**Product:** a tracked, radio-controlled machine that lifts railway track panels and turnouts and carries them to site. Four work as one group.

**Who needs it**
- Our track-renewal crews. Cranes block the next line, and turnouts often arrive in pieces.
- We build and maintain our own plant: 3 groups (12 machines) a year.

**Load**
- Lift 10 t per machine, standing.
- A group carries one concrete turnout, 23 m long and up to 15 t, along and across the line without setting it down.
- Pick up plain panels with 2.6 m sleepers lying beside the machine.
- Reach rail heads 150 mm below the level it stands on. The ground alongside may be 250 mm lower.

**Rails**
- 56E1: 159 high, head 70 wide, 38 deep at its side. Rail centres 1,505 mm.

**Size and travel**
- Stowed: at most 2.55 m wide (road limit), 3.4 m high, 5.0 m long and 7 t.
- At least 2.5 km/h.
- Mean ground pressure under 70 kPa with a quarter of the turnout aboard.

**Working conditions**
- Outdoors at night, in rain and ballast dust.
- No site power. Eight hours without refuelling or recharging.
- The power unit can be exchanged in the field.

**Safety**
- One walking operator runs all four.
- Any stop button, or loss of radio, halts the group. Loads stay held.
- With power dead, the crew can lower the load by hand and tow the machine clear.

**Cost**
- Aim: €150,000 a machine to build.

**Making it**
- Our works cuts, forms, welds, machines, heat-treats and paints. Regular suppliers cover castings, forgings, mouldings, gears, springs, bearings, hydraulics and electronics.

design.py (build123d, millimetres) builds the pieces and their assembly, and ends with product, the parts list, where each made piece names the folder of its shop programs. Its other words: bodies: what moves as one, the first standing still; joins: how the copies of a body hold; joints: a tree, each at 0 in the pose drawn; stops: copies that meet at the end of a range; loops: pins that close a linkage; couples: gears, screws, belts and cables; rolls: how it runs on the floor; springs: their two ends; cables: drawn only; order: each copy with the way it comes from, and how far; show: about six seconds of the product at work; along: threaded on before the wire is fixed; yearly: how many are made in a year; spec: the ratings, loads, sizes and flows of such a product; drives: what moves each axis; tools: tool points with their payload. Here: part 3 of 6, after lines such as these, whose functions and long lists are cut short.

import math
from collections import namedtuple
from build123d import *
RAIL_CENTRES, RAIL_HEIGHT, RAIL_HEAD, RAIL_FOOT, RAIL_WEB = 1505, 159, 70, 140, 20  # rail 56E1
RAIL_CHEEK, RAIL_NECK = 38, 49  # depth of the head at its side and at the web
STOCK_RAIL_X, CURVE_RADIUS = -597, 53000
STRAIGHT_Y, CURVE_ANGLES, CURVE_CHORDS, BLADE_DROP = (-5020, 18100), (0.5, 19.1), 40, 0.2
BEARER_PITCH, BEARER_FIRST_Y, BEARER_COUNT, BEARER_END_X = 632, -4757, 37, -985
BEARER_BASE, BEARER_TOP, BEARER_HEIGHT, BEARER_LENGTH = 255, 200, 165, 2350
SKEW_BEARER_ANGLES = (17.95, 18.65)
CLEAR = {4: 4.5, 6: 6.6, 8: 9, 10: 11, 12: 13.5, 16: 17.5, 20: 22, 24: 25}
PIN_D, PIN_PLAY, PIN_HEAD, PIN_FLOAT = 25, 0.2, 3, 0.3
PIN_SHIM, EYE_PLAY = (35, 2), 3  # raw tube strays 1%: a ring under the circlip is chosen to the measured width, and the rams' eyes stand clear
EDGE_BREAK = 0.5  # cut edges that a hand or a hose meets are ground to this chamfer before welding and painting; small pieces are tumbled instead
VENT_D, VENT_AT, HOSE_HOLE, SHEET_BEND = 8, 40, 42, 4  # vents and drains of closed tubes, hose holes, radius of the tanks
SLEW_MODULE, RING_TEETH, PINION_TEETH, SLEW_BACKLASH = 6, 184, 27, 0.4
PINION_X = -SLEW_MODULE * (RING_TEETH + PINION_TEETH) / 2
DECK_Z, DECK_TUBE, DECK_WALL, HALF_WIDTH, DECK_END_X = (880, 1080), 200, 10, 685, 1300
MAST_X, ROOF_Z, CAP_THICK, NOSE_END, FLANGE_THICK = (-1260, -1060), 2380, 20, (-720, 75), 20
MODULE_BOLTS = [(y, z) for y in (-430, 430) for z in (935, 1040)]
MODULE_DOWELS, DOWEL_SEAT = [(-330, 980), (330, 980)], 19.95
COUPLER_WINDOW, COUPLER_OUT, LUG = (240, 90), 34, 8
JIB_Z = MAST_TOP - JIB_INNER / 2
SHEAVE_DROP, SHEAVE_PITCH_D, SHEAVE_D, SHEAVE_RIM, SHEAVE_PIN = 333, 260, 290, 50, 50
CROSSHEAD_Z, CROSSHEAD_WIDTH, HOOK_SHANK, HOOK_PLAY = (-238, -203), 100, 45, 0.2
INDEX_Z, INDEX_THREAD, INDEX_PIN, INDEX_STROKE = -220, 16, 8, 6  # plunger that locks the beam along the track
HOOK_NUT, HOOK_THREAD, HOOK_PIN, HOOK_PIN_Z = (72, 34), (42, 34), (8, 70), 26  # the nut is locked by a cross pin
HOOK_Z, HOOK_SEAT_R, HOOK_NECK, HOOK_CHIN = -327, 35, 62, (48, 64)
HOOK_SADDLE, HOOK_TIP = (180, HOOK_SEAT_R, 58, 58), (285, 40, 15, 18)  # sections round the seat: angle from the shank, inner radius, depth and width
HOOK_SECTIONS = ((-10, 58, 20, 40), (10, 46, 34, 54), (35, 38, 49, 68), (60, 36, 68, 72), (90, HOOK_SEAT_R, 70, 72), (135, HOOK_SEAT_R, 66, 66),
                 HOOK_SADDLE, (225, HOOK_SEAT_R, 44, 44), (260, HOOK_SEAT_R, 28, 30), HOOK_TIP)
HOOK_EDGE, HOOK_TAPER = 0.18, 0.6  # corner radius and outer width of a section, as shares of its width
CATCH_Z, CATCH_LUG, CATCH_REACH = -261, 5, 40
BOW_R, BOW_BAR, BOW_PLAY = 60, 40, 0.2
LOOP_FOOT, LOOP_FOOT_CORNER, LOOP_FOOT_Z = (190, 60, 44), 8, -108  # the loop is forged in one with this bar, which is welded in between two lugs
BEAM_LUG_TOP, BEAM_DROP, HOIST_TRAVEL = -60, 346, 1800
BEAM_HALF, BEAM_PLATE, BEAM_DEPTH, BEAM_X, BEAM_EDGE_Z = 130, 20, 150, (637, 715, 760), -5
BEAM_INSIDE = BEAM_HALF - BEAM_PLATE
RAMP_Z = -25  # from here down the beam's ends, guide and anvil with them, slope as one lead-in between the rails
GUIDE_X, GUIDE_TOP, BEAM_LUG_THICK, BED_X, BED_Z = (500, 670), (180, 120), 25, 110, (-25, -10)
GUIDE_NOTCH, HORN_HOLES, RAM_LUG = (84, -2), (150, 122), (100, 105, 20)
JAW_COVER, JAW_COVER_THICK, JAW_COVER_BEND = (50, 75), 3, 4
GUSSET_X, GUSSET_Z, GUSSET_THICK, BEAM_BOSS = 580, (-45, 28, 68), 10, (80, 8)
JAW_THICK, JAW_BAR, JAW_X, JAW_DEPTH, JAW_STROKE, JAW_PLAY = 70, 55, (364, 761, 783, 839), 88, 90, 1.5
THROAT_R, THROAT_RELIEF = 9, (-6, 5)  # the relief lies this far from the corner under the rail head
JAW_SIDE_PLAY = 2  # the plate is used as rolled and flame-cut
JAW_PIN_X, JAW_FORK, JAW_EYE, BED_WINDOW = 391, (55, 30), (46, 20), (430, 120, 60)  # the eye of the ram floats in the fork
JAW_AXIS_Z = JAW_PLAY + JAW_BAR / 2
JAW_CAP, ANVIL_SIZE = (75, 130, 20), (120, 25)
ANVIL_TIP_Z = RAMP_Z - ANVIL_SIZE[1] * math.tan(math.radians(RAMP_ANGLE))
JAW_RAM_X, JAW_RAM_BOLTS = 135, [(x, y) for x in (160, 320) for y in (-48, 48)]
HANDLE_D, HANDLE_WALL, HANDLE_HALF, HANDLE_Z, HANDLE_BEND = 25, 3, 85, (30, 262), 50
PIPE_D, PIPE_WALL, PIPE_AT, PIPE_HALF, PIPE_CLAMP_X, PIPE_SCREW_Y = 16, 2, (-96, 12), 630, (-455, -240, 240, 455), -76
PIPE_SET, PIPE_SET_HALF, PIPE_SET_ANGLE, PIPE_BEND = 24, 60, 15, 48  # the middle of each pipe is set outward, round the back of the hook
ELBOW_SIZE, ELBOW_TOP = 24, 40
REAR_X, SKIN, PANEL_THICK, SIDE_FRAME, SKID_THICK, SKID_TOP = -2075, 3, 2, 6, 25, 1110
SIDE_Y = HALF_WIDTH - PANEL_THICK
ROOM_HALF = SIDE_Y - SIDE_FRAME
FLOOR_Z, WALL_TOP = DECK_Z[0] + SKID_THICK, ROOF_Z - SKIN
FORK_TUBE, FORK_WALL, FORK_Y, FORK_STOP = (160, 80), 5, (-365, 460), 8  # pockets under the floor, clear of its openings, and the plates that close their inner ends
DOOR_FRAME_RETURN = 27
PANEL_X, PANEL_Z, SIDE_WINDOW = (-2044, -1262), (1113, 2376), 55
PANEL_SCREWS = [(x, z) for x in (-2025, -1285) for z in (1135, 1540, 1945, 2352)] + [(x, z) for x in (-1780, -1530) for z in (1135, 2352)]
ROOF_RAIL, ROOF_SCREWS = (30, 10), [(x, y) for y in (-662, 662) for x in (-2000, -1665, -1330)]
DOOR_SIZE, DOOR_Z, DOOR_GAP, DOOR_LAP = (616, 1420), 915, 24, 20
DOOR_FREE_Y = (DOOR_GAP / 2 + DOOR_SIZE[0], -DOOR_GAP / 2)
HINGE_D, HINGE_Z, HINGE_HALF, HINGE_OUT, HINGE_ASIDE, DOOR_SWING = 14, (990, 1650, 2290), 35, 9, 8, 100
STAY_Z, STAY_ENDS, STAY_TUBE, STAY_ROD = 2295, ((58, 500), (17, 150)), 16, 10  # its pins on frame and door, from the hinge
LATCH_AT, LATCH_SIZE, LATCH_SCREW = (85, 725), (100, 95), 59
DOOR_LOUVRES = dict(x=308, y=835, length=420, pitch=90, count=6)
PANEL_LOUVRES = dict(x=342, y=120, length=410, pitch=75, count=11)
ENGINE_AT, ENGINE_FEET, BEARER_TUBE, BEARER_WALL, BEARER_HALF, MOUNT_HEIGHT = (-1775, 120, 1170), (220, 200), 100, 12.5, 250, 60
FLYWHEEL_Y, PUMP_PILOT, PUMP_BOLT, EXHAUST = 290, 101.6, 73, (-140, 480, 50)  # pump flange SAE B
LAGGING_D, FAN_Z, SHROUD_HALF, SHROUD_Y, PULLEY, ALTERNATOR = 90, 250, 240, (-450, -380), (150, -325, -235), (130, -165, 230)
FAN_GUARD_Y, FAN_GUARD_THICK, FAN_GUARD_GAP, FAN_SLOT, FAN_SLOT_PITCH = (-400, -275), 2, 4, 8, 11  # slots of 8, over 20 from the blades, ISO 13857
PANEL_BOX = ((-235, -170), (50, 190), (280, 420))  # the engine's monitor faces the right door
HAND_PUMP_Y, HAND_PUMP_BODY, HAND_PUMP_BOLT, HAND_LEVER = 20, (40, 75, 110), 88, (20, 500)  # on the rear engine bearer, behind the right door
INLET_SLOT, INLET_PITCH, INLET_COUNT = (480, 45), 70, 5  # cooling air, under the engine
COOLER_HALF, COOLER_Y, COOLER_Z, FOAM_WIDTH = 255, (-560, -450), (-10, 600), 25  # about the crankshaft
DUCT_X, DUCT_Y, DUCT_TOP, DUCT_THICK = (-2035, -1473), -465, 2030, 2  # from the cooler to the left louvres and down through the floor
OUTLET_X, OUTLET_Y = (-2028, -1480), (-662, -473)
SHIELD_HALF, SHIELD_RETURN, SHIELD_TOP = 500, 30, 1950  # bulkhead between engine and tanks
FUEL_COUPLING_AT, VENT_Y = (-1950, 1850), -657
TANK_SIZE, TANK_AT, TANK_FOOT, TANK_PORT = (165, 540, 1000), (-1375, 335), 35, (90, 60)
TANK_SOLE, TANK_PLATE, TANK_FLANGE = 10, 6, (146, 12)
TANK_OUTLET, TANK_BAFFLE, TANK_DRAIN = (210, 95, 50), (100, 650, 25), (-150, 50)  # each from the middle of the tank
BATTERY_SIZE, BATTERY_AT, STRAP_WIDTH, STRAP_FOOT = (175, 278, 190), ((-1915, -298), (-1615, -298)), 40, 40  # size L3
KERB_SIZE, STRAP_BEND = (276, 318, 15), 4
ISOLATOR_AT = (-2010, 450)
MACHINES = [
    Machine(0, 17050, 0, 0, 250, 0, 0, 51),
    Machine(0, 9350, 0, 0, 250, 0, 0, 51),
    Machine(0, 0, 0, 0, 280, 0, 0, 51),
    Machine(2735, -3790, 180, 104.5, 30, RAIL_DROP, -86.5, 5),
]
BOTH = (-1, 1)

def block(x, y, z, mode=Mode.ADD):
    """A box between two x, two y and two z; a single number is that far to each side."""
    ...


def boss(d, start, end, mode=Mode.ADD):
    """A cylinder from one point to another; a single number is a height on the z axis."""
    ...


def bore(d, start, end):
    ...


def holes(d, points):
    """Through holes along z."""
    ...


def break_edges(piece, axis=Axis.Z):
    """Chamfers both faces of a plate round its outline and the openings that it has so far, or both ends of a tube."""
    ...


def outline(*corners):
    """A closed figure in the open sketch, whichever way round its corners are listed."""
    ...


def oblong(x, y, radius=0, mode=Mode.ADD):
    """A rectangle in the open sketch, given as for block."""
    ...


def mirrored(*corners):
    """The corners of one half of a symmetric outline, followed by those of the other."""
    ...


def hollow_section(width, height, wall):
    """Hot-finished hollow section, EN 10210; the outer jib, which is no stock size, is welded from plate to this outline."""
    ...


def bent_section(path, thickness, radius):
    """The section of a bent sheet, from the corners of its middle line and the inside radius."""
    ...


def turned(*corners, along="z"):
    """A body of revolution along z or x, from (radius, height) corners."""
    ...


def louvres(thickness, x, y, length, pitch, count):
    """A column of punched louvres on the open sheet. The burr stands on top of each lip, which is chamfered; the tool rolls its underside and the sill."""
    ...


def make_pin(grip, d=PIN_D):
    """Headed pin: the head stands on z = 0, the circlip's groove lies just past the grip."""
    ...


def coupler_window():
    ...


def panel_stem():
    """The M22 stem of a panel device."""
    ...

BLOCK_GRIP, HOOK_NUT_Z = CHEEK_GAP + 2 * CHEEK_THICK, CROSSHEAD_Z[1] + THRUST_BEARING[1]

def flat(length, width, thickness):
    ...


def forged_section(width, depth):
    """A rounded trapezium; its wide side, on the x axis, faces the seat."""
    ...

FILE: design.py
def make_hook():
    """Its throat opens toward +y."""
    neck, collar = HOOK_NECK / 2, CROSSHEAD_Z[0] - 0.5
    sections = [Pos(0, 0, HOOK_Z) * Rot(angle, 0, 0) * Pos(0, 0, r) * (Plane.XZ * forged_section(width, depth)) for angle, r, depth, width in HOOK_SECTIONS]
    with BuildPart() as hook:
        loft([section.face() for section in sections])
        add(turned((0, HOOK_Z + HOOK_CHIN[0]), (neck, HOOK_Z + HOOK_CHIN[1]), (neck, collar), (HOOK_SHANK / 2, collar), (HOOK_SHANK / 2, HOOK_NUT_Z - 1), (0, HOOK_NUT_Z - 1)))
        boss(HOOK_THREAD[0], HOOK_NUT_Z - 1, HOOK_NUT_Z + HOOK_THREAD[1])
        for side in BOTH:  # seats of the index plunger
            bore(INDEX_PIN + 0.5, (side * HOOK_SHANK, 0, INDEX_Z), (side * (HOOK_SHANK / 2 - INDEX_STROKE), 0, INDEX_Z))
        block(CATCH_LUG, (0, CATCH_REACH), (CATCH_Z - 7, CATCH_Z + 7))
        for x, y in ((HOOK_SHANK, 0), (0, HOOK_SHANK)):  # the nut is set by quarter turns
            bore(HOOK_PIN[0], (-x, -y, HOOK_NUT_Z + HOOK_PIN_Z), (x, y, HOOK_NUT_Z + HOOK_PIN_Z))
    return hook.part

def make_hook_catch():
    """It shuts against the inside of the tip."""
    root, tip = HOOK_NECK / 2 + 1, Vector(0, 0, HOOK_TIP[1]).rotate(Axis.X, HOOK_TIP[0]) + (0, -2, HOOK_Z - 4)
    with BuildPart() as catch:
        with BuildSketch(Plane.YZ):
            outline((root, CATCH_Z + 6), (CATCH_REACH + 6, CATCH_Z + 6), (tip.Y, tip.Z), (tip.Y - 4, tip.Z), (root, CATCH_Z - 10))
        extrude(amount=CATCH_LUG + 3, both=True)
        block(CATCH_LUG, (0, CATCH_REACH), (CATCH_Z - 20, CATCH_Z + 7), Mode.SUBTRACT)
    return catch.part


def make_hook_nut():
    with BuildPart() as nut:
        boss(HOOK_NUT[0], 0, HOOK_NUT[1])
        for side in BOTH:  # spanner flats
            block((side * (HOOK_NUT[0] / 2 - 4), side * HOOK_NUT[0]), HOOK_NUT[0], (0, HOOK_NUT[1]), Mode.SUBTRACT)
        holes(HOOK_THREAD[0], [(0, 0)])
        bore(HOOK_PIN[0], (0, -HOOK_NUT[0], HOOK_PIN_Z), (0, HOOK_NUT[0], HOOK_PIN_Z))
    return nut.part


def make_lifting_loop():
    _, seat, _, width = HOOK_SADDLE
    edge = HOOK_EDGE * width  # the bow lies on the two rounded edges of the hook's saddle
    centre = BEAM_DROP + HOOK_Z - seat - edge - math.sqrt((BOW_R - BOW_BAR / 2 - edge) ** 2 - (width / 2 - edge) ** 2) + BOW_PLAY
    with BuildPart() as loop:
        with BuildSketch(Plane.XY.offset(centre)):
            with Locations((-BOW_R, 0)):
                Circle(BOW_BAR / 2)
        revolve(axis=Axis((0, 0, centre), (0, 1, 0)), revolution_arc=180)
        for side in BOTH:
            boss(BOW_BAR, (side * BOW_R, 0, centre), (side * BOW_R, 0, LOOP_FOOT_Z))
        with BuildSketch(Plane.YZ):
            with Locations((0, LOOP_FOOT_Z)):
                RectangleRounded(*LOOP_FOOT[1:], LOOP_FOOT_CORNER)
        extrude(amount=LOOP_FOOT[0] / 2, both=True)
    return loop.part


# ================================================================ clamp beam; z = 0 lies on the rail heads
JAW_COVER_PATH = mirrored((-JAW_COVER[0], BEAM_EDGE_Z), (-JAW_COVER[0], JAW_COVER[1]))


def make_beam_side():
    with BuildPart() as side:
        with BuildSketch():
            outline(*mirrored((BEAM_X[0], -BEAM_DEPTH), (BEAM_X[1], RAMP_Z), (BEAM_X[1], 0), (BEAM_X[2], 0), (BEAM_X[2], 30), (GUIDE_X[1] + BEAM_PLATE, GUIDE_TOP[1]), (GUIDE_X[1], GUIDE_TOP[1]), (GUIDE_X[1] - 50, BEAM_EDGE_Z)))
        extrude(amount=BEAM_PLATE)
        break_edges(side)
    return side.part


def jaw_window():
    oblong(JAW_THICK / 2 + JAW_SIDE_PLAY, (0, JAW_BAR + 2 * JAW_PLAY), mode=Mode.SUBTRACT)


def make_inner_jaw_guide():
    with BuildPart() as guide:
        with BuildSketch():
            outline(*mirrored((BEAM_INSIDE, -BEAM_DEPTH + 10), (BEAM_INSIDE, GUIDE_NOTCH[1]), GUIDE_NOTCH, (GUIDE_NOTCH[0], 68), (25, 110), (25, GUIDE_TOP[0])))
            jaw_window()
        extrude(amount=BEAM_PLATE)
        holes(18, [(0, z) for z in HORN_HOLES])
        break_edges(guide)
    return guide.part


def make_outer_jaw_guide():
    with BuildPart() as guide:
        with BuildSketch():
            oblong(BEAM_INSIDE, (ANVIL_TIP_Z, GUIDE_TOP[1]))
            jaw_window()
        extrude(amount=BEAM_PLATE)
    return guide.part


def make_jaw_cover():
    with BuildPart() as cover:
        extrude(bent_section(JAW_COVER_PATH, JAW_COVER_THICK, JAW_COVER_BEND), GUIDE_X[1] - GUIDE_X[0] - BEAM_PLATE, dir=(0, 0, 1))
    return cover.part


def make_guide_gusset():
    """It props the jaw's cover on the side of the beam; the pipe passes over its notch."""
    wall, (bottom, shoulder, top) = JAW_COVER[0] + JAW_COVER_THICK / 2, GUSSET_Z
    with BuildPart() as gusset:
        with BuildSketch():
            outline((wall, bottom), (BEAM_INSIDE, bottom), (BEAM_INSIDE, BEAM_EDGE_Z), (GUIDE_NOTCH[0], BEAM_EDGE_Z), (GUIDE_NOTCH[0], shoulder), (wall + 5, top), (wall, top))
        extrude(amount=GUSSET_THICK)
    return gusset.part


def make_beam_boss():
    with BuildPart() as disc:
        boss(BEAM_BOSS[0], 0, BEAM_BOSS[1])
    return disc.part


def make_ram_lug():
    width, top, thickness = RAM_LUG
    with BuildPart() as lug:
        with BuildSketch() as shape:
            oblong(width / 2, (BED_Z[1], top))
            fillet(shape.vertices().group_by(Axis.Y)[-1], 0.4 * width)
        extrude(amount=thickness)
    return lug.part


def make_lifting_lug():
    with BuildPart() as lug:
        with BuildSketch():
            oblong(BEAM_INSIDE, (-BEAM_DEPTH + 10, BEAM_LUG_TOP))
        extrude(amount=BEAM_LUG_THICK)
    return lug.part


def make_ram_bed():
    with BuildPart() as bed:
        with BuildSketch():
            oblong((BED_X, GUIDE_X[0]), BEAM_INSIDE)
            with Locations((BED_WINDOW[0], 0)):  # for the circlip of the jaw's pin
                SlotOverall(*BED_WINDOW[1:], mode=Mode.SUBTRACT)
        extrude(amount=BED_Z[1] - BED_Z[0])
        break_edges(bed)
        holes(12, JAW_RAM_BOLTS)
        holes(6, [(x, side * PIPE_SCREW_Y) for x in PIPE_CLAMP_X[2:] for side in BOTH])
    return bed.part


def make_anvil():
    """x runs outward from the guide."""
    width, thickness = ANVIL_SIZE
    with BuildPart() as anvil:
        with BuildSketch(Plane.XZ):
            outline((0, BEAM_EDGE_Z), (thickness, BEAM_EDGE_Z), (thickness, RAMP_Z), (0, ANVIL_TIP_Z))
        extrude(amount=width / 2, both=True)
    return anvil.part


def make_jaw():
    """The toe follows the underside of the 56E1 rail head."""
    tail, toe, throat, back = JAW_X
    slope = (RAIL_NECK - RAIL_CHEEK) / ((RAIL_HEAD - RAIL_WEB) / 2)
    with BuildPart() as jaw:
        with BuildSketch() as shape:
            outline((tail, JAW_PLAY), (throat, JAW_PLAY), (throat, -RAIL_CHEEK), (toe, -RAIL_CHEEK - slope * (throat - toe)), (toe, 10 - JAW_DEPTH), (toe + 10, -JAW_DEPTH), (back - 20, -JAW_DEPTH), (back, 20 - JAW_DEPTH), (back, JAW_PLAY + JAW_BAR), (tail, JAW_PLAY + JAW_BAR))
            fillet([v for v in shape.vertices() if v.X == throat and v.Y > 0], THROAT_R)
            with Locations((throat + THROAT_RELIEF[0], THROAT_RELIEF[1] - RAIL_CHEEK)):
                Circle(THROAT_R, mode=Mode.SUBTRACT)
            oblong((tail - 20, tail + JAW_FORK[0]), (JAW_AXIS_Z - JAW_FORK[1] / 2, JAW_AXIS_Z + JAW_FORK[1] / 2), 5, Mode.SUBTRACT)
        extrude(amount=JAW_THICK)
        break_edges(jaw)
        bore(PIN_D, (JAW_PIN_X, 0, JAW_THICK / 2), (JAW_PIN_X, 2 * JAW_AXIS_Z, JAW_THICK / 2))
    return jaw.part


def make_jaw_pin():
    return make_pin(JAW_BAR)


def make_jaw_cap():
    with BuildPart() as cap:
        with BuildSketch():
            RectangleRounded(*JAW_CAP[:2], 8)
        extrude(amount=JAW_CAP[2])
    return cap.part


def make_jaw_ram_barrel():
    foot = BED_Z[1] - JAW_AXIS_Z
    with BuildPart() as barrel:
        boss(64, (JAW_RAM_X, 0, 0), (345, 0, 0))
        for x in {x for x, _ in JAW_RAM_BOLTS}:
            block((x - 20, x + 20), 61, (foot, foot + 15))
        block((190, 280), 24, (20, 66))  # check valve
        holes(CLEAR[12], JAW_RAM_BOLTS)
        bore(50, (175, 0, 0), (225 + JAW_STROKE, 0, 0))
        bore(28.1, (225 + JAW_STROKE, 0, 0), (345, 0, 0))
    return barrel.part


def make_jaw_ram_rod():
    with BuildPart() as rod:
        add(turned((0, 175), (24.95, 175), (24.95, 225), (14, 225), (14, JAW_X[0] - 5), (0, JAW_X[0] - 5), along="x"))
        block((JAW_X[0] - 5, JAW_PIN_X), JAW_EYE[0] / 2 - 5, JAW_EYE[1] / 2)
        boss(JAW_EYE[0], (JAW_PIN_X, 0, -JAW_EYE[1] / 2), (JAW_PIN_X, 0, JAW_EYE[1] / 2))
        holes(PIN_D, [(JAW_PIN_X, 0)])
    return rod.part


def make_handle():
    with BuildPart() as handle:
        with BuildLine(Plane.XZ):
            FilletPolyline(*mirrored((-HANDLE_HALF, HANDLE_Z[0]), (-HANDLE_HALF, HANDLE_Z[1])), radius=HANDLE_BEND)
        with BuildSketch(Plane.XY.offset(HANDLE_Z[0])):
            with Locations((-HANDLE_HALF, 0)):
                Circle(HANDLE_D / 2)
                Circle(HANDLE_D / 2 - HANDLE_WALL, mode=Mode.SUBTRACT)
        sweep()
    return handle.part


def make_beam_pipe():
    knee = PIPE_SET_HALF + PIPE_SET / math.tan(math.radians(PIPE_SET_ANGLE))
    with BuildPart() as pipe:
        with BuildLine(Plane.XZ):
            FilletPolyline(*((x, z) for z, x in mirrored((-PIPE_HALF, 0), (-knee, 0), (-PIPE_SET_HALF, -PIPE_SET))), radius=PIPE_BEND)
        with BuildSketch(Plane.XY.offset(-PIPE_HALF)):
            Circle(PIPE_D / 2)
            Circle(PIPE_D / 2 - PIPE_WALL, mode=Mode.SUBTRACT)
        sweep()
    return pipe.part


def make_pipe_elbow():
    """About the end of the pipe, which comes from -x."""
    half = ELBOW_SIZE / 2
    with BuildPart() as elbow:
        block(half, half, half)
        boss(PIPE_D, 0, ELBOW_TOP - PIPE_AT[1])
        bore(PIPE_D, (-half, 0, 0), (0, 0, 0))
    return elbow.part


def make_pipe_clamp():
    with BuildPart() as clamp:
        block(15, (PIPE_AT[0] - 13, PIPE_SCREW_Y + 9), (BED_Z[1], BED_Z[1] + 35))
        bore(PIPE_D, (-15, *PIPE_AT), (15, *PIPE_AT))
        holes(CLEAR[6], [(0, PIPE_SCREW_Y)])
    return clamp.part


# ================================================================ power module
ROOM_X = (REAR_X + 2 * SKIN, MAST_X[0] - SKID_THICK)
DOOR_FRAME_PATH = mirrored((-SIDE_Y - SKIN / 2, DOOR_FRAME_RETURN), (-SIDE_Y - SKIN / 2, SKIN / 2))
TANK_PATH = [(TANK_SIZE[0] / 2 - SKIN, -TANK_SIZE[1] / 2 + SKIN / 2), (SKIN / 2 - TANK_SIZE[0] / 2, -TANK_SIZE[1] / 2 + SKIN / 2)]
TANK_PATH += [(x, -y) for x, y in reversed(TANK_PATH)]
TANK_BOLTS = [(0, side * (TANK_SIZE[1] / 2 + TANK_FOOT / 2 + 2)) for side in BOTH]
TANK_HEAD_SCREWS = [(0, side * TANK_PORT[1]) for side in BOTH]
SUCTION_AT = (TANK_AT[1] + TANK_OUTLET[0], FLOOR_Z + TANK_SOLE + TANK_OUTLET[1])
STRAP_HALF = BATTERY_SIZE[0] / 2 + 6
STRAP_PATH = mirrored((-STRAP_HALF - STRAP_FOOT, SKIN / 2), (-STRAP_HALF, SKIN / 2), (-STRAP_HALF, BATTERY_SIZE[2] - KERB_SIZE[2] + SKIN / 2))
STRAP_BOLT = STRAP_HALF + STRAP_FOOT - 14
ENGINE_MOUNTS = [(x * ENGINE_FEET[0], y * ENGINE_FEET[1]) for x in BOTH for y in BOTH]
ENGINE_FOOT_Z = FLOOR_Z + BEARER_TUBE + MOUNT_HEIGHT
HAND_PUMP_BOLTS = [(0, HAND_PUMP_Y + side * HAND_PUMP_BOLT) for side in BOTH]
ENGINE_SECTION = mirrored((100, -190), (135, -90), (150, 40), (110, 130), (110, 330), (125, 335), (125, 420), (90, 425), (75, 490))
ISOLATOR_SCREWS = [(0, side * 55) for side in BOTH]
LATCH_SCREWS = [(0, side * LATCH_SCREW) for side in BOTH]
DUCT_PATH = [(DUCT_X[0] + DUCT_THICK / 2, -ROOM_HALF), (DUCT_X[0] + DUCT_THICK / 2, DUCT_Y - DUCT_THICK / 2)]
DUCT_PATH += [(DUCT_X[1] - DUCT_THICK / 2, y) for _, y in reversed(DUCT_PATH)]
SHIELD_PATH = [(DUCT_X[1] + SKIN / 2, -SHIELD_HALF), (DUCT_X[1] + SKIN / 2, SHIELD_HALF), (DUCT_X[1] - SHIELD_RETURN, SHIELD_HALF)]
CORE_X, CORE_Z = (ENGINE_AT[0] - COOLER_HALF, ENGINE_AT[0] + COOLER_HALF), tuple(ENGINE_AT[2] + z for z in COOLER_Z)


def stay_length(swing):
    on_frame, on_door = (Vector(end) for end in STAY_ENDS)
    return (on_frame - on_door.rotate(Axis.Z, swing)).length


STAY_SHUT = stay_length(0)
STAY_STROKE = round(stay_length(DOOR_SWING) - STAY_SHUT, 2)
STAY_EYE, STAY_HEAD = 16, DOOR_Z + DOOR_SIZE[1] - DOOR_LAP - STAY_Z  # the doorway's head is this far above the stay


def make_skid_floor():
    with BuildPart() as floor:
        with BuildSketch():
            oblong(ROOM_X, ROOM_HALF)
            oblong(OUTLET_X, OUTLET_Y, 20, Mode.SUBTRACT)
            with Locations(ENGINE_AT[:2]):
                with GridLocations(INLET_PITCH, 0, INLET_COUNT, 1):
                    SlotOverall(*INLET_SLOT, rotation=90, mode=Mode.SUBTRACT)
        extrude(amount=SKID_THICK)
        holes(EXHAUST[2] + 20, [(ENGINE_AT[0] + EXHAUST[0], ENGINE_AT[1] + EXHAUST[1])])
        holes(TANK_DRAIN[1], [(TANK_AT[0], side * TANK_AT[1] + TANK_DRAIN[0]) for side in BOTH])
        break_edges(floor)
        holes(16, [(TANK_AT[0], VENT_Y)])
        holes(8, [(TANK_AT[0] + x, side * TANK_AT[1] + y) for side in BOTH for x, y in TANK_BOLTS])
        holes(8, [(ISOLATOR_AT[0] + x, ISOLATOR_AT[1] + y) for x, y in ISOLATOR_SCREWS])
        underside = floor.faces().sort_by(Axis.Z)[0]
        chamfer([wire.edge() for wire in underside.inner_wires() if wire.bounding_box().size.X < SKID_THICK and len(wire.edges()) == 1], EDGE_BREAK)  # the drilled holes are countersunk from below
    return floor.part


def make_fork_pocket():
    """Open to the rear, where the forks come in."""
    length = ROOM_X[1] - ROOM_X[0] - FORK_STOP
    with BuildPart() as pocket:
        extrude(Plane.YZ * hollow_section(*FORK_TUBE, FORK_WALL), length)
        break_edges(pocket, Axis.X)
        bore(VENT_D, (length - VENT_AT, 0, 0), (length - VENT_AT, 0, -FORK_TUBE[1]))  # drain
    return pocket.part


def make_fork_stop():
    """It keeps the tips of the forks off the track hoses."""
    return flat(FORK_TUBE[0] - FORK_WALL, FORK_TUBE[1] - FORK_WALL, FORK_STOP)


def make_skid_front():
    with BuildPart() as front:
        with BuildSketch():
            oblong(ROOM_HALF, (DECK_Z[0], SKID_TOP))
        extrude(amount=SKID_THICK)
        break_edges(front)
        holes(20, MODULE_BOLTS)
        holes(DOWEL_SEAT, MODULE_DOWELS)
    return front.part


def make_side_frame():
    with BuildPart() as frame:
        with BuildSketch():
            oblong((ROOM_X[0] + SKIN, MAST_X[0]), (DECK_Z[0], WALL_TOP))
            oblong((PANEL_X[0] + SIDE_WINDOW, PANEL_X[1] - SIDE_WINDOW), (PANEL_Z[0] + SIDE_WINDOW, PANEL_Z[1] - SIDE_WINDOW), 30, Mode.SUBTRACT)
        extrude(amount=SIDE_FRAME)
        break_edges(frame)
        holes(6, PANEL_SCREWS)
    return frame.part


def make_front_wall():
    with BuildPart() as wall:
        with BuildSketch():
            oblong(ROOM_HALF, (SKID_TOP, WALL_TOP))
            coupler_window()
        extrude(amount=SKIN)
        break_edges(wall)
    return wall.part


def door_frame_blank():
    """As it leaves the brake."""
    with BuildPart() as frame:
        extrude(bent_section(DOOR_FRAME_PATH, SKIN, SKIN), WALL_TOP - DECK_Z[0], dir=(0, 0, 1))
        with BuildSketch(Plane.XZ):
            for side in BOTH:
                oblong((side * (DOOR_GAP / 2 + DOOR_LAP), side * (DOOR_FREE_Y[0] - DOOR_LAP)), (DOOR_Z - DECK_Z[0] + DOOR_LAP, DOOR_Z - DECK_Z[0] + DOOR_SIZE[1] - DOOR_LAP), 10)
        extrude(amount=-SKIN, mode=Mode.SUBTRACT)
    return frame.part


def make_door_frame():
    with BuildPart() as frame:
        add(door_frame_blank())
        doorways = [edge for face in frame.faces().filter_by(Axis.Y) for wire in face.inner_wires() for edge in wire.edges()]
        chamfer([*doorways, *frame.faces().filter_by(Axis.Z).group_by(SortBy.AREA)[-1].edges(), *frame.faces().group_by(Axis.Y)[-1].edges().filter_by(Axis.Z)], EDGE_BREAK)
    return frame.part


def make_roof_rail():
    with BuildPart() as rail:
        block((ROOM_X[0] + SKIN, MAST_X[0] - SKIN), ROOF_RAIL[0] / 2, (0, ROOF_RAIL[1]))
        holes(6, [(x, 0) for x, y in ROOF_SCREWS if y > 0])
    return rail.part


def make_roof():
    with BuildPart() as roof:
        with BuildSketch():
            oblong((REAR_X + SKIN, MAST_X[0]), HALF_WIDTH, 3)
        extrude(amount=SKIN)
        break_edges(roof)
        holes(CLEAR[6], ROOF_SCREWS)
    return roof.part


def make_left_panel():
    with BuildPart() as panel:
        with BuildSketch():
            oblong((0, PANEL_X[1] - PANEL_X[0]), (0, PANEL_Z[1] - PANEL_Z[0]))
        extrude(amount=PANEL_THICK)
        break_edges(panel)
        holes(CLEAR[6], [(x - PANEL_X[0], z - PANEL_Z[0]) for x, z in PANEL_SCREWS])
        louvres(PANEL_THICK, **PANEL_LOUVRES)
    return panel.part


def make_right_panel():
    with BuildPart() as panel:
        add(mirror(make_left_panel(), Plane.YZ, mode=Mode.PRIVATE))
    return panel.part


def make_door():
    """x runs from the free edge to the hinges."""
    with BuildPart() as door:
        with BuildSketch():
            oblong((0, DOOR_SIZE[0]), (0, DOOR_SIZE[1]))
            with Locations(LATCH_AT):
                Rectangle(*LATCH_SIZE, mode=Mode.SUBTRACT)
        extrude(amount=SKIN)
        break_edges(door)
        holes(CLEAR[6], [(LATCH_AT[0] + x, LATCH_AT[1] + y) for x, y in LATCH_SCREWS])
        louvres(SKIN, **DOOR_LOUVRES)
    return door.part


def make_hinge_pin():
    with BuildPart() as half:
        boss(HINGE_D, -HINGE_HALF, 0)
        block((0, HINGE_OUT), 4, (-HINGE_HALF, 0))
        boss(8, 0, 22)
    return half.part


def make_hinge_socket():
    with BuildPart() as half:
        boss(HINGE_D, 0, HINGE_HALF)
        block((1, HINGE_OUT - SKIN), (0, HINGE_ASIDE + 12), (0, HINGE_HALF))
        bore(8.1, 0, 24)
    return half.part


def make_latch_dish():
    x, y = LATCH_SIZE[0] / 2 - 0.3, LATCH_SIZE[1] / 2 - 0.3
    with BuildPart() as dish:
        block(x, y, (-20, SKIN + 2))
        block(x - 6, y - 6, (-16, SKIN + 2), Mode.SUBTRACT)
        for side in BOTH:
            block(20, (side * y, side * (LATCH_SCREW + 8)), (-LUG, 0))
        holes(6, LATCH_SCREWS)
        holes(12.1, [(0, 0)])
    return dish.part


def make_latch_cam():
    with BuildPart() as cam:
        block(34, 7, (-15.8, 2))
        boss(12, -20.2, -15.8)
        block((-LATCH_AT[0] + 1, 12), 10, (-24, -20.2))
        block((-LATCH_AT[0] + 1, -LATCH_AT[0] + 13), 10, (-24, -SKIN - 0.1))
    return cam.part


def stay_pivot(top):
    """The pin of a stay's eye, headed below it."""
    boss(7.9, -STAY_ROD / 2 - 0.1, top)
    boss(13, -STAY_ROD / 2 - 3, -STAY_ROD / 2 - 0.1)


def make_stay_bracket():
    """About its pin; it is welded to the head of the door frame."""
    wall = HINGE_OUT + SKIN - STAY_ENDS[0][0]
    with BuildPart() as bracket:
        block((wall + 2, 12), 15, (STAY_TUBE / 2 + 1, STAY_TUBE / 2 + 7))
        block((wall, wall + 6), 15, (STAY_TUBE / 2 + 1, STAY_HEAD + 40))
        boss(13, STAY_ROD / 2 + 0.1, STAY_TUBE / 2 + 1)
        stay_pivot(STAY_ROD)
    return bracket.part


def make_stay_lug():
    """About its pin. With the door shut it lies 4 under the doorway's head, and keeps the door on its hinges."""
    wall = HINGE_OUT - STAY_ENDS[1][0]
    with BuildPart() as lug:
        block((wall, 10), 20, (STAY_HEAD - 10, STAY_HEAD - 4))
        boss(13, STAY_ROD / 2 + 0.1, STAY_HEAD - 10)
        stay_pivot(STAY_ROD)
    return lug.part


def stay_eye(x):
    boss(STAY_EYE - 1, (x, 0, -STAY_ROD / 2), (x, 0, STAY_ROD / 2))
    holes(8, [(x, 0)])


def make_stay_tube():
    """x runs from the pin on the frame to that on the door. The catch at its mouth drops in when the rod is right out."""
    mouth = 50 + STAY_STROKE + 40
    with BuildPart() as tube:
        boss(STAY_TUBE, (20, 0, 0), (mouth, 0, 0))
        block((0, 22), 4, 4)
        stay_eye(0)
        bore(13.1, (30, 0, 0), (50 + STAY_STROKE, 0, 0))
        bore(STAY_ROD + 0.1, (50 + STAY_STROKE, 0, 0), (mouth, 0, 0))
    return tube.part


def make_stay_rod():
    with BuildPart() as rod:
        boss(13, (30, 0, 0), (50, 0, 0))
        boss(STAY_ROD, (50, 0, 0), (STAY_SHUT - 12, 0, 0))
        block((STAY_SHUT - 14, STAY_SHUT), 4, 4)
        stay_eye(STAY_SHUT)
    return rod.part


def make_engine_bearer():
    with BuildPart() as bearer:
        extrude(Plane.XZ * hollow_section(BEARER_TUBE, BEARER_TUBE, BEARER_WALL), BEARER_HALF, both=True)
        for side in BOTH:
            bore(12, (0, side * ENGINE_FEET[1], 0), (0, side * ENGINE_FEET[1], BEARER_TUBE))
        for x, y in HAND_PUMP_BOLTS:
            bore(8, (x, y, 0), (x, y, BEARER_TUBE))
    return bearer.part


def make_hand_pump():
    """About the top of its bearer. The selector's knob faces the door, and the lever is drawn stowed."""
    (x, y, z), (d, length) = HAND_PUMP_BODY, HAND_LEVER
    with BuildPart() as pump:
        block(x, (HAND_PUMP_Y - HAND_PUMP_BOLT - 12, HAND_PUMP_Y + HAND_PUMP_BOLT + 12), (0, LUG))
        block(x, (HAND_PUMP_Y - y, HAND_PUMP_Y + y), (LUG, z))
        boss(44, (-x, HAND_PUMP_Y - y / 2, z / 2), (-x - 20, HAND_PUMP_Y - y / 2, z / 2))
        boss(d, (d / 2 + 1 - x, HAND_PUMP_Y, z), (d / 2 + 1 - x, HAND_PUMP_Y, z + length))
        holes(CLEAR[8], HAND_PUMP_BOLTS)
    return pump.part


def make_engine_mount():
    with BuildPart() as mount:
        add(turned((0, -14), (6, -14), (6, 0), (35, 0), (35, 6), (29, MOUNT_HEIGHT / 2), (35, MOUNT_HEIGHT - 6), (35, MOUNT_HEIGHT), (0, MOUNT_HEIGHT)))
        bore(12, MOUNT_HEIGHT, MOUNT_HEIGHT - 20)
    return mount.part


def make_engine():
    """About the crankshaft, flywheel toward +y."""
    foot = ENGINE_FOOT_Z - ENGINE_AT[2]
    with BuildPart() as engine:
        with BuildSketch(Plane.XZ.offset(-190)):
            outline(*ENGINE_SECTION)
        extrude(amount=470)
        block(150, (-280, -235), (-190, -45), Mode.SUBTRACT)  # the sump is shorter than the block
        boss(340, (0, 190, 0), (0, FLYWHEEL_Y, 0))  # SAE 5 housing
        for x, y in ENGINE_MOUNTS:
            block((x / 2, x + math.copysign(25, x)), (y - 35, y + 35), (foot, foot + 15))
        holes(CLEAR[12], ENGINE_MOUNTS)
        boss(PULLEY[0], (0, PULLEY[1], 0), (0, PULLEY[2], 0))
        boss(ALTERNATOR[0], (ALTERNATOR[1], -300, ALTERNATOR[2]), (ALTERNATOR[1], -130, ALTERNATOR[2]))
        boss(90, (-170, -20, 60), (-170, 160, 60))  # starter
        boss(90, (140, -60, 60), (240, -60, 60))  # oil filter
        block((110, 170), (-150, 130), (330, 390))  # exhaust manifold
        boss(120, (165, -50, 420), (165, 70, 420))  # turbocharger
        block((-170, -110), (-110, 150), (340, 400))  # inlet manifold
        boss(60, (0, -280, FAN_Z), (0, -370, FAN_Z))  # fan hub
        bore(PUMP_PILOT, (0, FLYWHEEL_Y, 0), (0, FLYWHEEL_Y - 12, 0))
        for side in BOTH:
            bore(12, (side * PUMP_BOLT, FLYWHEEL_Y, 0), (side * PUMP_BOLT, FLYWHEEL_Y - 24, 0))
    return engine.part


def make_cooling_fan():
    with BuildPart() as fan:
        boss(130, 0, 40)
        with PolarLocations(130, 7):
            with Locations(Pos(0, 0, 20) * Rot(25, 0, 0)):
                Box(160, 75, 4)
    return fan.part


def make_cooler():
    with BuildPart() as cooler:  # radiator and oil cooler behind their fan shroud
        block(COOLER_HALF, COOLER_Y, COOLER_Z)
        block(SHROUD_HALF, SHROUD_Y, (FAN_Z - SHROUD_HALF, FAN_Z + SHROUD_HALF))
        bore(450, (0, SHROUD_Y[0], FAN_Z), (0, SHROUD_Y[1], FAN_Z))
        with Locations(*((0, -560, z) for z in range(40, 560, 40))):
            Box(450, 16, 24, mode=Mode.SUBTRACT)  # the core is drawn solid
        for side in BOTH:  # stays to the crankcase
            block((side * 100, side * 130), (-450, -280), (10, 45))
    return cooler.part


def make_fan_guard():
    """A slotted cage from the shroud back to the engine, round fan and belt, with a hood under the crankshaft's pulley."""
    (front, back), wall, gap = FAN_GUARD_Y, FAN_GUARD_THICK, FAN_GUARD_GAP
    (pulley, pulley_front, pulley_back), (alternator, x, z), half = PULLEY, ALTERNATOR, SHROUD_HALF + wall
    rows = range(SHROUD_Y[1] + FAN_SLOT, back - FAN_SLOT, FAN_SLOT_PITCH)
    with BuildPart() as guard:
        block(half, (front, back), (FAN_Z - half, FAN_Z + half))
        boss(pulley + 2 * (gap + wall), (0, pulley_front - gap - wall, 0), (0, pulley_back - gap, 0))
        block(SHROUD_HALF, (front, back - wall), (FAN_Z - SHROUD_HALF, FAN_Z + SHROUD_HALF), Mode.SUBTRACT)
        bore(pulley + 2 * gap, (0, pulley_front - gap, 0), (0, pulley_back, 0))
        bore(alternator + 2 * gap, (x, back - 30, z), (x, back, z))
        with BuildSketch(Plane.XZ.offset(-pulley_back)):  # round the front of the engine
            outline(*ENGINE_SECTION)
            oblong(SHROUD_HALF, (-SHROUD_HALF, -45), mode=Mode.SUBTRACT)
            offset(amount=gap, kind=Kind.INTERSECTION)
        extrude(amount=pulley_back - back + 5 + gap, mode=Mode.SUBTRACT)
        with Locations(*(Pos(0, 0, FAN_Z) * Rot(0, 90 * k, 0) * Pos(along, y, half) for k in (-1, 0, 1) for along in (-155, 0, 155) for y in rows)):
            Box(140, FAN_SLOT, 2 * wall + 2, mode=Mode.SUBTRACT)
        with Locations(*((side * (SHROUD_HALF - 10 - k * FAN_SLOT_PITCH), back, FAN_Z + up) for side in BOTH for k in range(7) for up in (-165, 0, 150) if side > 0 or up)):
            Box(FAN_SLOT, 2 * wall + 2, 130, mode=Mode.SUBTRACT)
    return guard.part


def make_engine_panel():
    x, y, z = PANEL_BOX
    with BuildPart() as panel:
        block(x, y, z)
        block((x[0], x[0] + 2), (y[0] + 15, y[1] - 15), (z[0] + 45, z[1] - 15), Mode.SUBTRACT)  # display
    return panel.part


def make_cooler_seal():
    with BuildPart() as seal:  # foam 35 thick, squeezed by 30% between cooler and duct
        with BuildSketch():
            oblong(CORE_X, CORE_Z)
            offset(amount=-FOAM_WIDTH, kind=Kind.INTERSECTION, mode=Mode.SUBTRACT)
        extrude(amount=ENGINE_AT[1] + COOLER_Y[0] - DUCT_Y)
    return seal.part


def make_air_duct():
    """It stands on the floor round the outlet, and is open to the left louvres."""
    with BuildPart() as duct:
        extrude(bent_section(DUCT_PATH, DUCT_THICK, DUCT_THICK), DUCT_TOP - FLOOR_Z, dir=(0, 0, 1))
        with BuildSketch(Plane.XZ.offset(-DUCT_Y)):
            oblong((CORE_X[0] + FOAM_WIDTH, CORE_X[1] - FOAM_WIDTH), (CORE_Z[0] + FOAM_WIDTH - FLOOR_Z, CORE_Z[1] - FOAM_WIDTH - FLOOR_Z), 5)
            with Locations((FUEL_COUPLING_AT[0], FUEL_COUPLING_AT[1] - FLOOR_Z)):
                Circle(22.5 / 2)
        extrude(amount=DUCT_THICK, mode=Mode.SUBTRACT)
    return duct.part


def make_duct_lid():
    with BuildPart() as lid:
        with BuildSketch():
            oblong(DUCT_X, (-ROOM_HALF, DUCT_Y))
        extrude(amount=DUCT_THICK)
    return lid.part


def make_heat_shield():
    with BuildPart() as shield:
        extrude(bent_section(SHIELD_PATH, SKIN, SKIN), SHIELD_TOP - FLOOR_Z, dir=(0, 0, 1))
    return shield.part


def make_fuel_coupling():
    """Its dry-break nipple faces -x, to the left door."""
    with BuildPart() as coupling:
        block(25, 25, (0, 56))
        boss(44, (-25, 0, 30), (-85, 0, 30))
        panel_stem()
    return coupling.part


def make_air_cleaner():
    with BuildPart() as cleaner:
        boss(170, (-150, -180, 590), (-150, 200, 590))
        boss(40, (-148, 60, 590), (-148, 60, 400))
    return cleaner.part


def make_silencer():
    x, y, d = EXHAUST
    with BuildPart() as silencer:
        boss(190, (140, -220, 600), (140, 260, 600))
        block((145, 185), (-10, 30), (480, 600))
        with BuildLine():
            tail = FilletPolyline((140, 250, 600), (140, y, 600), (x, y, 600), (x, y, FLOOR_Z + 20 - ENGINE_AT[2]), radius=80)
        with BuildSketch(Plane(tail @ 0, z_dir=tail % 0)):
            Circle(LAGGING_D / 2)
        sweep()
        boss(d, tuple(tail @ 1), (x, y, DECK_Z[0] - ENGINE_AT[2]))  # the pipe is bare only where it passes the floor
    return silencer.part

def make_pump():
    suction = (SUCTION_AT[1] - ENGINE_AT[2], SUCTION_AT[0] - ENGINE_AT[1] - FLYWHEEL_Y)
    with BuildPart() as pump:
        with BuildSketch():
            SlotOverall(2 * PUMP_BOLT + 28, 40)
            Circle(60)
        extrude(amount=15)
        boss(PUMP_PILOT - 0.05, 0, -9)
        block(55, 75, (15, 215))
        block(35, (75, 120), (120, 210))  # load-sensing regulator
        boss(70, (0, -75, suction[1]), (0, suction[0] - 35, suction[1]))  # suction elbow, DN 50
        boss(62, (0, *suction), (-60, *suction))
        holes(CLEAR[12], [(side * PUMP_BOLT, 0) for side in BOTH])
    return pump.part


def make_tank_shell():
    with BuildPart() as shell:
        extrude(bent_section(TANK_PATH, SKIN, SHEET_BEND), TANK_SIZE[2], dir=(0, 0, 1))
    return shell.part


def make_oil_tank_shell():
    """Its outlet lies low, so that the oil stands above the pump."""
    y, z, d = TANK_OUTLET
    with BuildPart() as shell:
        add(make_tank_shell())
        bore(d, (0, y, z), (-TANK_SIZE[0], y, z))
    return shell.part


def make_suction_valve():
    with BuildPart() as valve:
        add(turned((TANK_OUTLET[2] / 2, 0), (32, 0), (32, 15), (38, 15), (38, 60), (31, 60), (31, 85), (TANK_OUTLET[2] / 2, 85)))
        block(8, (36, 60), (30, 46))  # stem and lever
    return valve.part


def make_tank_baffle():
    """A weir between return and outlet; the notch lets the tank drain."""
    half, (_, height, notch) = TANK_SIZE[0] / 2 - SKIN, TANK_BAFFLE
    with BuildPart() as baffle:
        with BuildSketch():
            outline(*mirrored((0.5 * notch, notch), (notch, 0), (half, 0), (half, height)))
        extrude(amount=SKIN)
    return baffle.part


def make_drain_plug():
    with BuildPart() as plug:
        with BuildSketch():
            RegularPolygon(11, 6, major_radius=False)
        extrude(amount=9)
        boss(16, 0, -TANK_SOLE)
    return plug.part


def make_tank_back():
    with BuildPart() as back:
        with BuildSketch():
            oblong(TANK_SIZE[1] / 2, (0, TANK_SIZE[2]))
        extrude(amount=SKIN)
    return back.part


def make_tank_foot():
    with BuildPart() as foot:
        with BuildSketch():
            oblong(TANK_SIZE[0] / 2 + 4, TANK_SIZE[1] / 2 + TANK_FOOT, 5)
        extrude(amount=TANK_SOLE)
        holes(CLEAR[8], TANK_BOLTS)
        holes(16, [(0, TANK_DRAIN[0])])
    return foot.part


def make_tank_top():
    with BuildPart() as top:
        with BuildSketch():
            oblong(TANK_SIZE[0] / 2, TANK_SIZE[1] / 2, 3)
        extrude(amount=TANK_PLATE)
        holes(TANK_PORT[0], [(0, 0)])
    return top.part


def make_tank_flange():
    """Welded on the tank's top, which closes its threads, so that no hole passes the O-ring of the head."""
    with BuildPart() as flange:
        boss(TANK_FLANGE[0], 0, TANK_FLANGE[1])
        holes(TANK_PORT[0], [(0, 0)])
        holes(8, TANK_HEAD_SCREWS)
    return flange.part


def tank_head(bowl, height, pipe):
    with BuildPart() as head:
        boss(TANK_FLANGE[0], 0, LUG)
        boss(90, LUG, height)
        boss(bowl, 0, -250)
        boss(pipe, (0, 0, -250), (0, 0, 60 - TANK_SIZE[2]))  # down pipe or pick-up
        holes(CLEAR[8], TANK_HEAD_SCREWS)
    return head.part


def make_return_filter():
    return tank_head(TANK_PORT[0] - 2, 110, 48)


def make_fuel_filler():
    return tank_head(50, 70, 26)


def make_battery():
    x, y, z = BATTERY_SIZE
    with BuildPart() as battery:
        with BuildSketch():
            RectangleRounded(x, y, 10)
        extrude(amount=z)
        for side in BOTH:
            boss(18, (side * 55, -115, z), (side * 55, -115, z + 18))
    return battery.part


def make_battery_kerb():
    with BuildPart() as kerb:
        with BuildSketch():
            RectangleRounded(*KERB_SIZE[:2], 15)
            RectangleRounded(BATTERY_SIZE[0] + 0.6, BATTERY_SIZE[1] + 0.6, 8, mode=Mode.SUBTRACT)
        extrude(amount=KERB_SIZE[2])
        holes(8, [(side * STRAP_BOLT, 0) for side in BOTH])
    return kerb.part


def make_battery_strap():
    with BuildPart() as strap:
        extrude(bent_section(STRAP_PATH, SKIN, STRAP_BEND), STRAP_WIDTH, dir=(0, 0, 1))
        for side in BOTH:
            bore(CLEAR[8], (side * STRAP_BOLT, 0, STRAP_WIDTH / 2), (side * STRAP_BOLT, SKIN, STRAP_WIDTH / 2))
    return strap.part


def make_isolator():
    with BuildPart() as isolator:
        block(35, 68, (0, LUG))
        block(35, 40, (0, 70))
        block(8, 30, (70, 95))
        holes(CLEAR[8], ISOLATOR_SCREWS)
    return isolator.part


# ================================================================ the load
def rail_section(wear=0):
    head, web, foot = RAIL_HEAD / 2, RAIL_WEB / 2, RAIL_FOOT / 2
    with BuildSketch() as section:
        outline(*mirrored((foot, wear / 10 - RAIL_HEIGHT), (foot, 11 - RAIL_HEIGHT), (web, 30 - RAIL_HEIGHT), (web, -RAIL_NECK + 1), (head, -RAIL_CHEEK + 1), (head, -8), (head - 10, -wear)))
    return section.sketch


def curve_centre():
    """The diverging road is laid through the point under the last machine's hook."""
    hook = frames(MACHINES[-1])["beam"].position
    radius = CURVE_RADIUS - RAIL_CENTRES / 2
    x = STOCK_RAIL_X + CURVE_RADIUS
    return Vector(x, hook.Y + math.sqrt(radius**2 - (x - hook.X) ** 2))


def make_turnout_rails():
    centre = curve_centre()
    with BuildPart() as rails:
        for k in range(2):
            x = STOCK_RAIL_X + k * RAIL_CENTRES
            extrude(Pos(x, STRAIGHT_Y[1]) * (Plane.XZ * rail_section()), STRAIGHT_Y[1] - STRAIGHT_Y[0])
            blade = Pos(x, centre.Y) * (Plane.XZ * rail_section(BLADE_DROP))
            turns = (CURVE_ANGLES[0] + (CURVE_ANGLES[1] - CURVE_ANGLES[0]) * i / CURVE_CHORDS for i in range(CURVE_CHORDS + 1))
            loft([blade.rotate(Axis(centre, (0, 0, 1)), turn).face() for turn in turns], ruled=True)  # in chords, within 0.5 of the curve
    return rails.part


def make_turnout_bearers():
    centre, inner = curve_centre(), CURVE_RADIUS - RAIL_CENTRES
    section = Face(Wire.make_polygon(mirrored((BEARER_BASE / 2, 0), (BEARER_TOP / 2, BEARER_HEIGHT))))
    with BuildPart() as bearers:
        for k in range(BEARER_COUNT):
            y = BEARER_FIRST_Y + k * BEARER_PITCH
            spread = inner - math.sqrt(inner**2 - max(centre.Y - y, 0) ** 2) if k > 2 else 0
            extrude(Pos(BEARER_END_X, y) * (Plane.YZ * section), max(BEARER_LENGTH, round(BEARER_LENGTH + spread - 100, -1)), dir=(1, 0, 0))
        for angle in SKEW_BEARER_ANGLES:
            place = Pos(centre) * Rot(0, 0, angle) * Pos(BEARER_END_X - STOCK_RAIL_X - CURVE_RADIUS, 0)
            extrude(place * (Plane.YZ * section), BEARER_LENGTH, dir=Vector(1, 0, 0).rotate(Axis.Z, angle))
    return bearers.part


# ================================================================ where each piece stands in a machine
UP, DOWN, EAST, WEST, NORTH, SOUTH = (0, 0, 1), (0, 0, -1), (1, 0, 0), (-1, 0, 0), (0, 1, 0), (0, -1, 0)
YZ, XZ, FLIP = Location(Plane.YZ), Location(Plane.XZ), Rot(180, 0, 0)
SIDES = {"left": -1, "right": 1}
FIXED_TO = {"hook nut": "beam"}  # frames that are set once, and then belong to that body
LAYOUT = {}  # piece: [(body, place in that body's frame)]
RIDES_ON = {"drum": "trolley", "sheave": "block", "plunger": "block"}  # bodies that share another's frame; the rest stand in "chassis" or "upper"


def frames(machine):
    """The frame of each link, as that machine stands."""
    chassis = Pos(machine.x, machine.y) * Rot(0, 0, machine.heading)
    upper = Pos(machine.x, machine.y) * Rot(0, 0, machine.jib)
    trolley = upper * Pos(machine.trolley, 0, JIB_Z)
    hook_block = trolley * Pos(0, 0, -SHEAVE_DROP - machine.drop)
    beam = hook_block * Pos(0, 0, -BEAM_DROP) * Rot(0, 0, machine.swivel)
    hook_nut = beam * Rot(0, 0, -90 * round(machine.swivel / 90))  # pinned at the quarter turn that the gap between the cheeks lets one reach
    pinion = upper * Pos(PINION_X, 0) * Rot(0, 0, (machine.jib - machine.heading) * RING_TEETH / PINION_TEETH)
    jaws = {f"jaw {k + 1}": beam * Rot(0, 0, 180 * k) * Pos(machine.jaws, 0) for k in range(2)}
    return {"chassis": chassis, "upper": upper, "pinion": pinion, "trolley": trolley, "block": hook_block, "beam": beam, "hook nut": hook_nut, **jaws}


def frame_of(machine, body):
    links = frames(machine)
    return links.get(RIDES_ON.get(body, body)) or links["chassis" if body.split()[0] in SIDES else "upper"]


def lay(piece, body, *places):
    LAYOUT.setdefault(piece, []).extend((body, place) for place in places)


def facing(way, *point):
    """A place whose z axis, and so a screw's head, points that way."""
    way = Vector(way)
    return Plane(point, x_dir=(0, 1, 0) if abs(way.X) > 0.5 else (1, 0, 0), z_dir=way).location


def over(place, points, z):
    """Places on a piece's own x, y points, at the height z."""
    return [place * Pos(x, y, z) for x, y in points]


def lay_pin(piece, clip, body, place, grip):
    """A headed pin with its head at the place, and its circlip."""
    lay(piece, body, place)
    lay(clip, body, place * Pos(0, 0, -grip - PIN_FLOAT) * FLIP)


def lay_ram_pin(piece, body, place, width):
    """A pin through raw tube or welded plates, with a shim ring under its circlip."""
    lay("Shim ring", body, place * Pos(0, 0, -width) * FLIP)
    lay_pin(piece, "Pin circlip", body, place, width + PIN_SHIM[1])
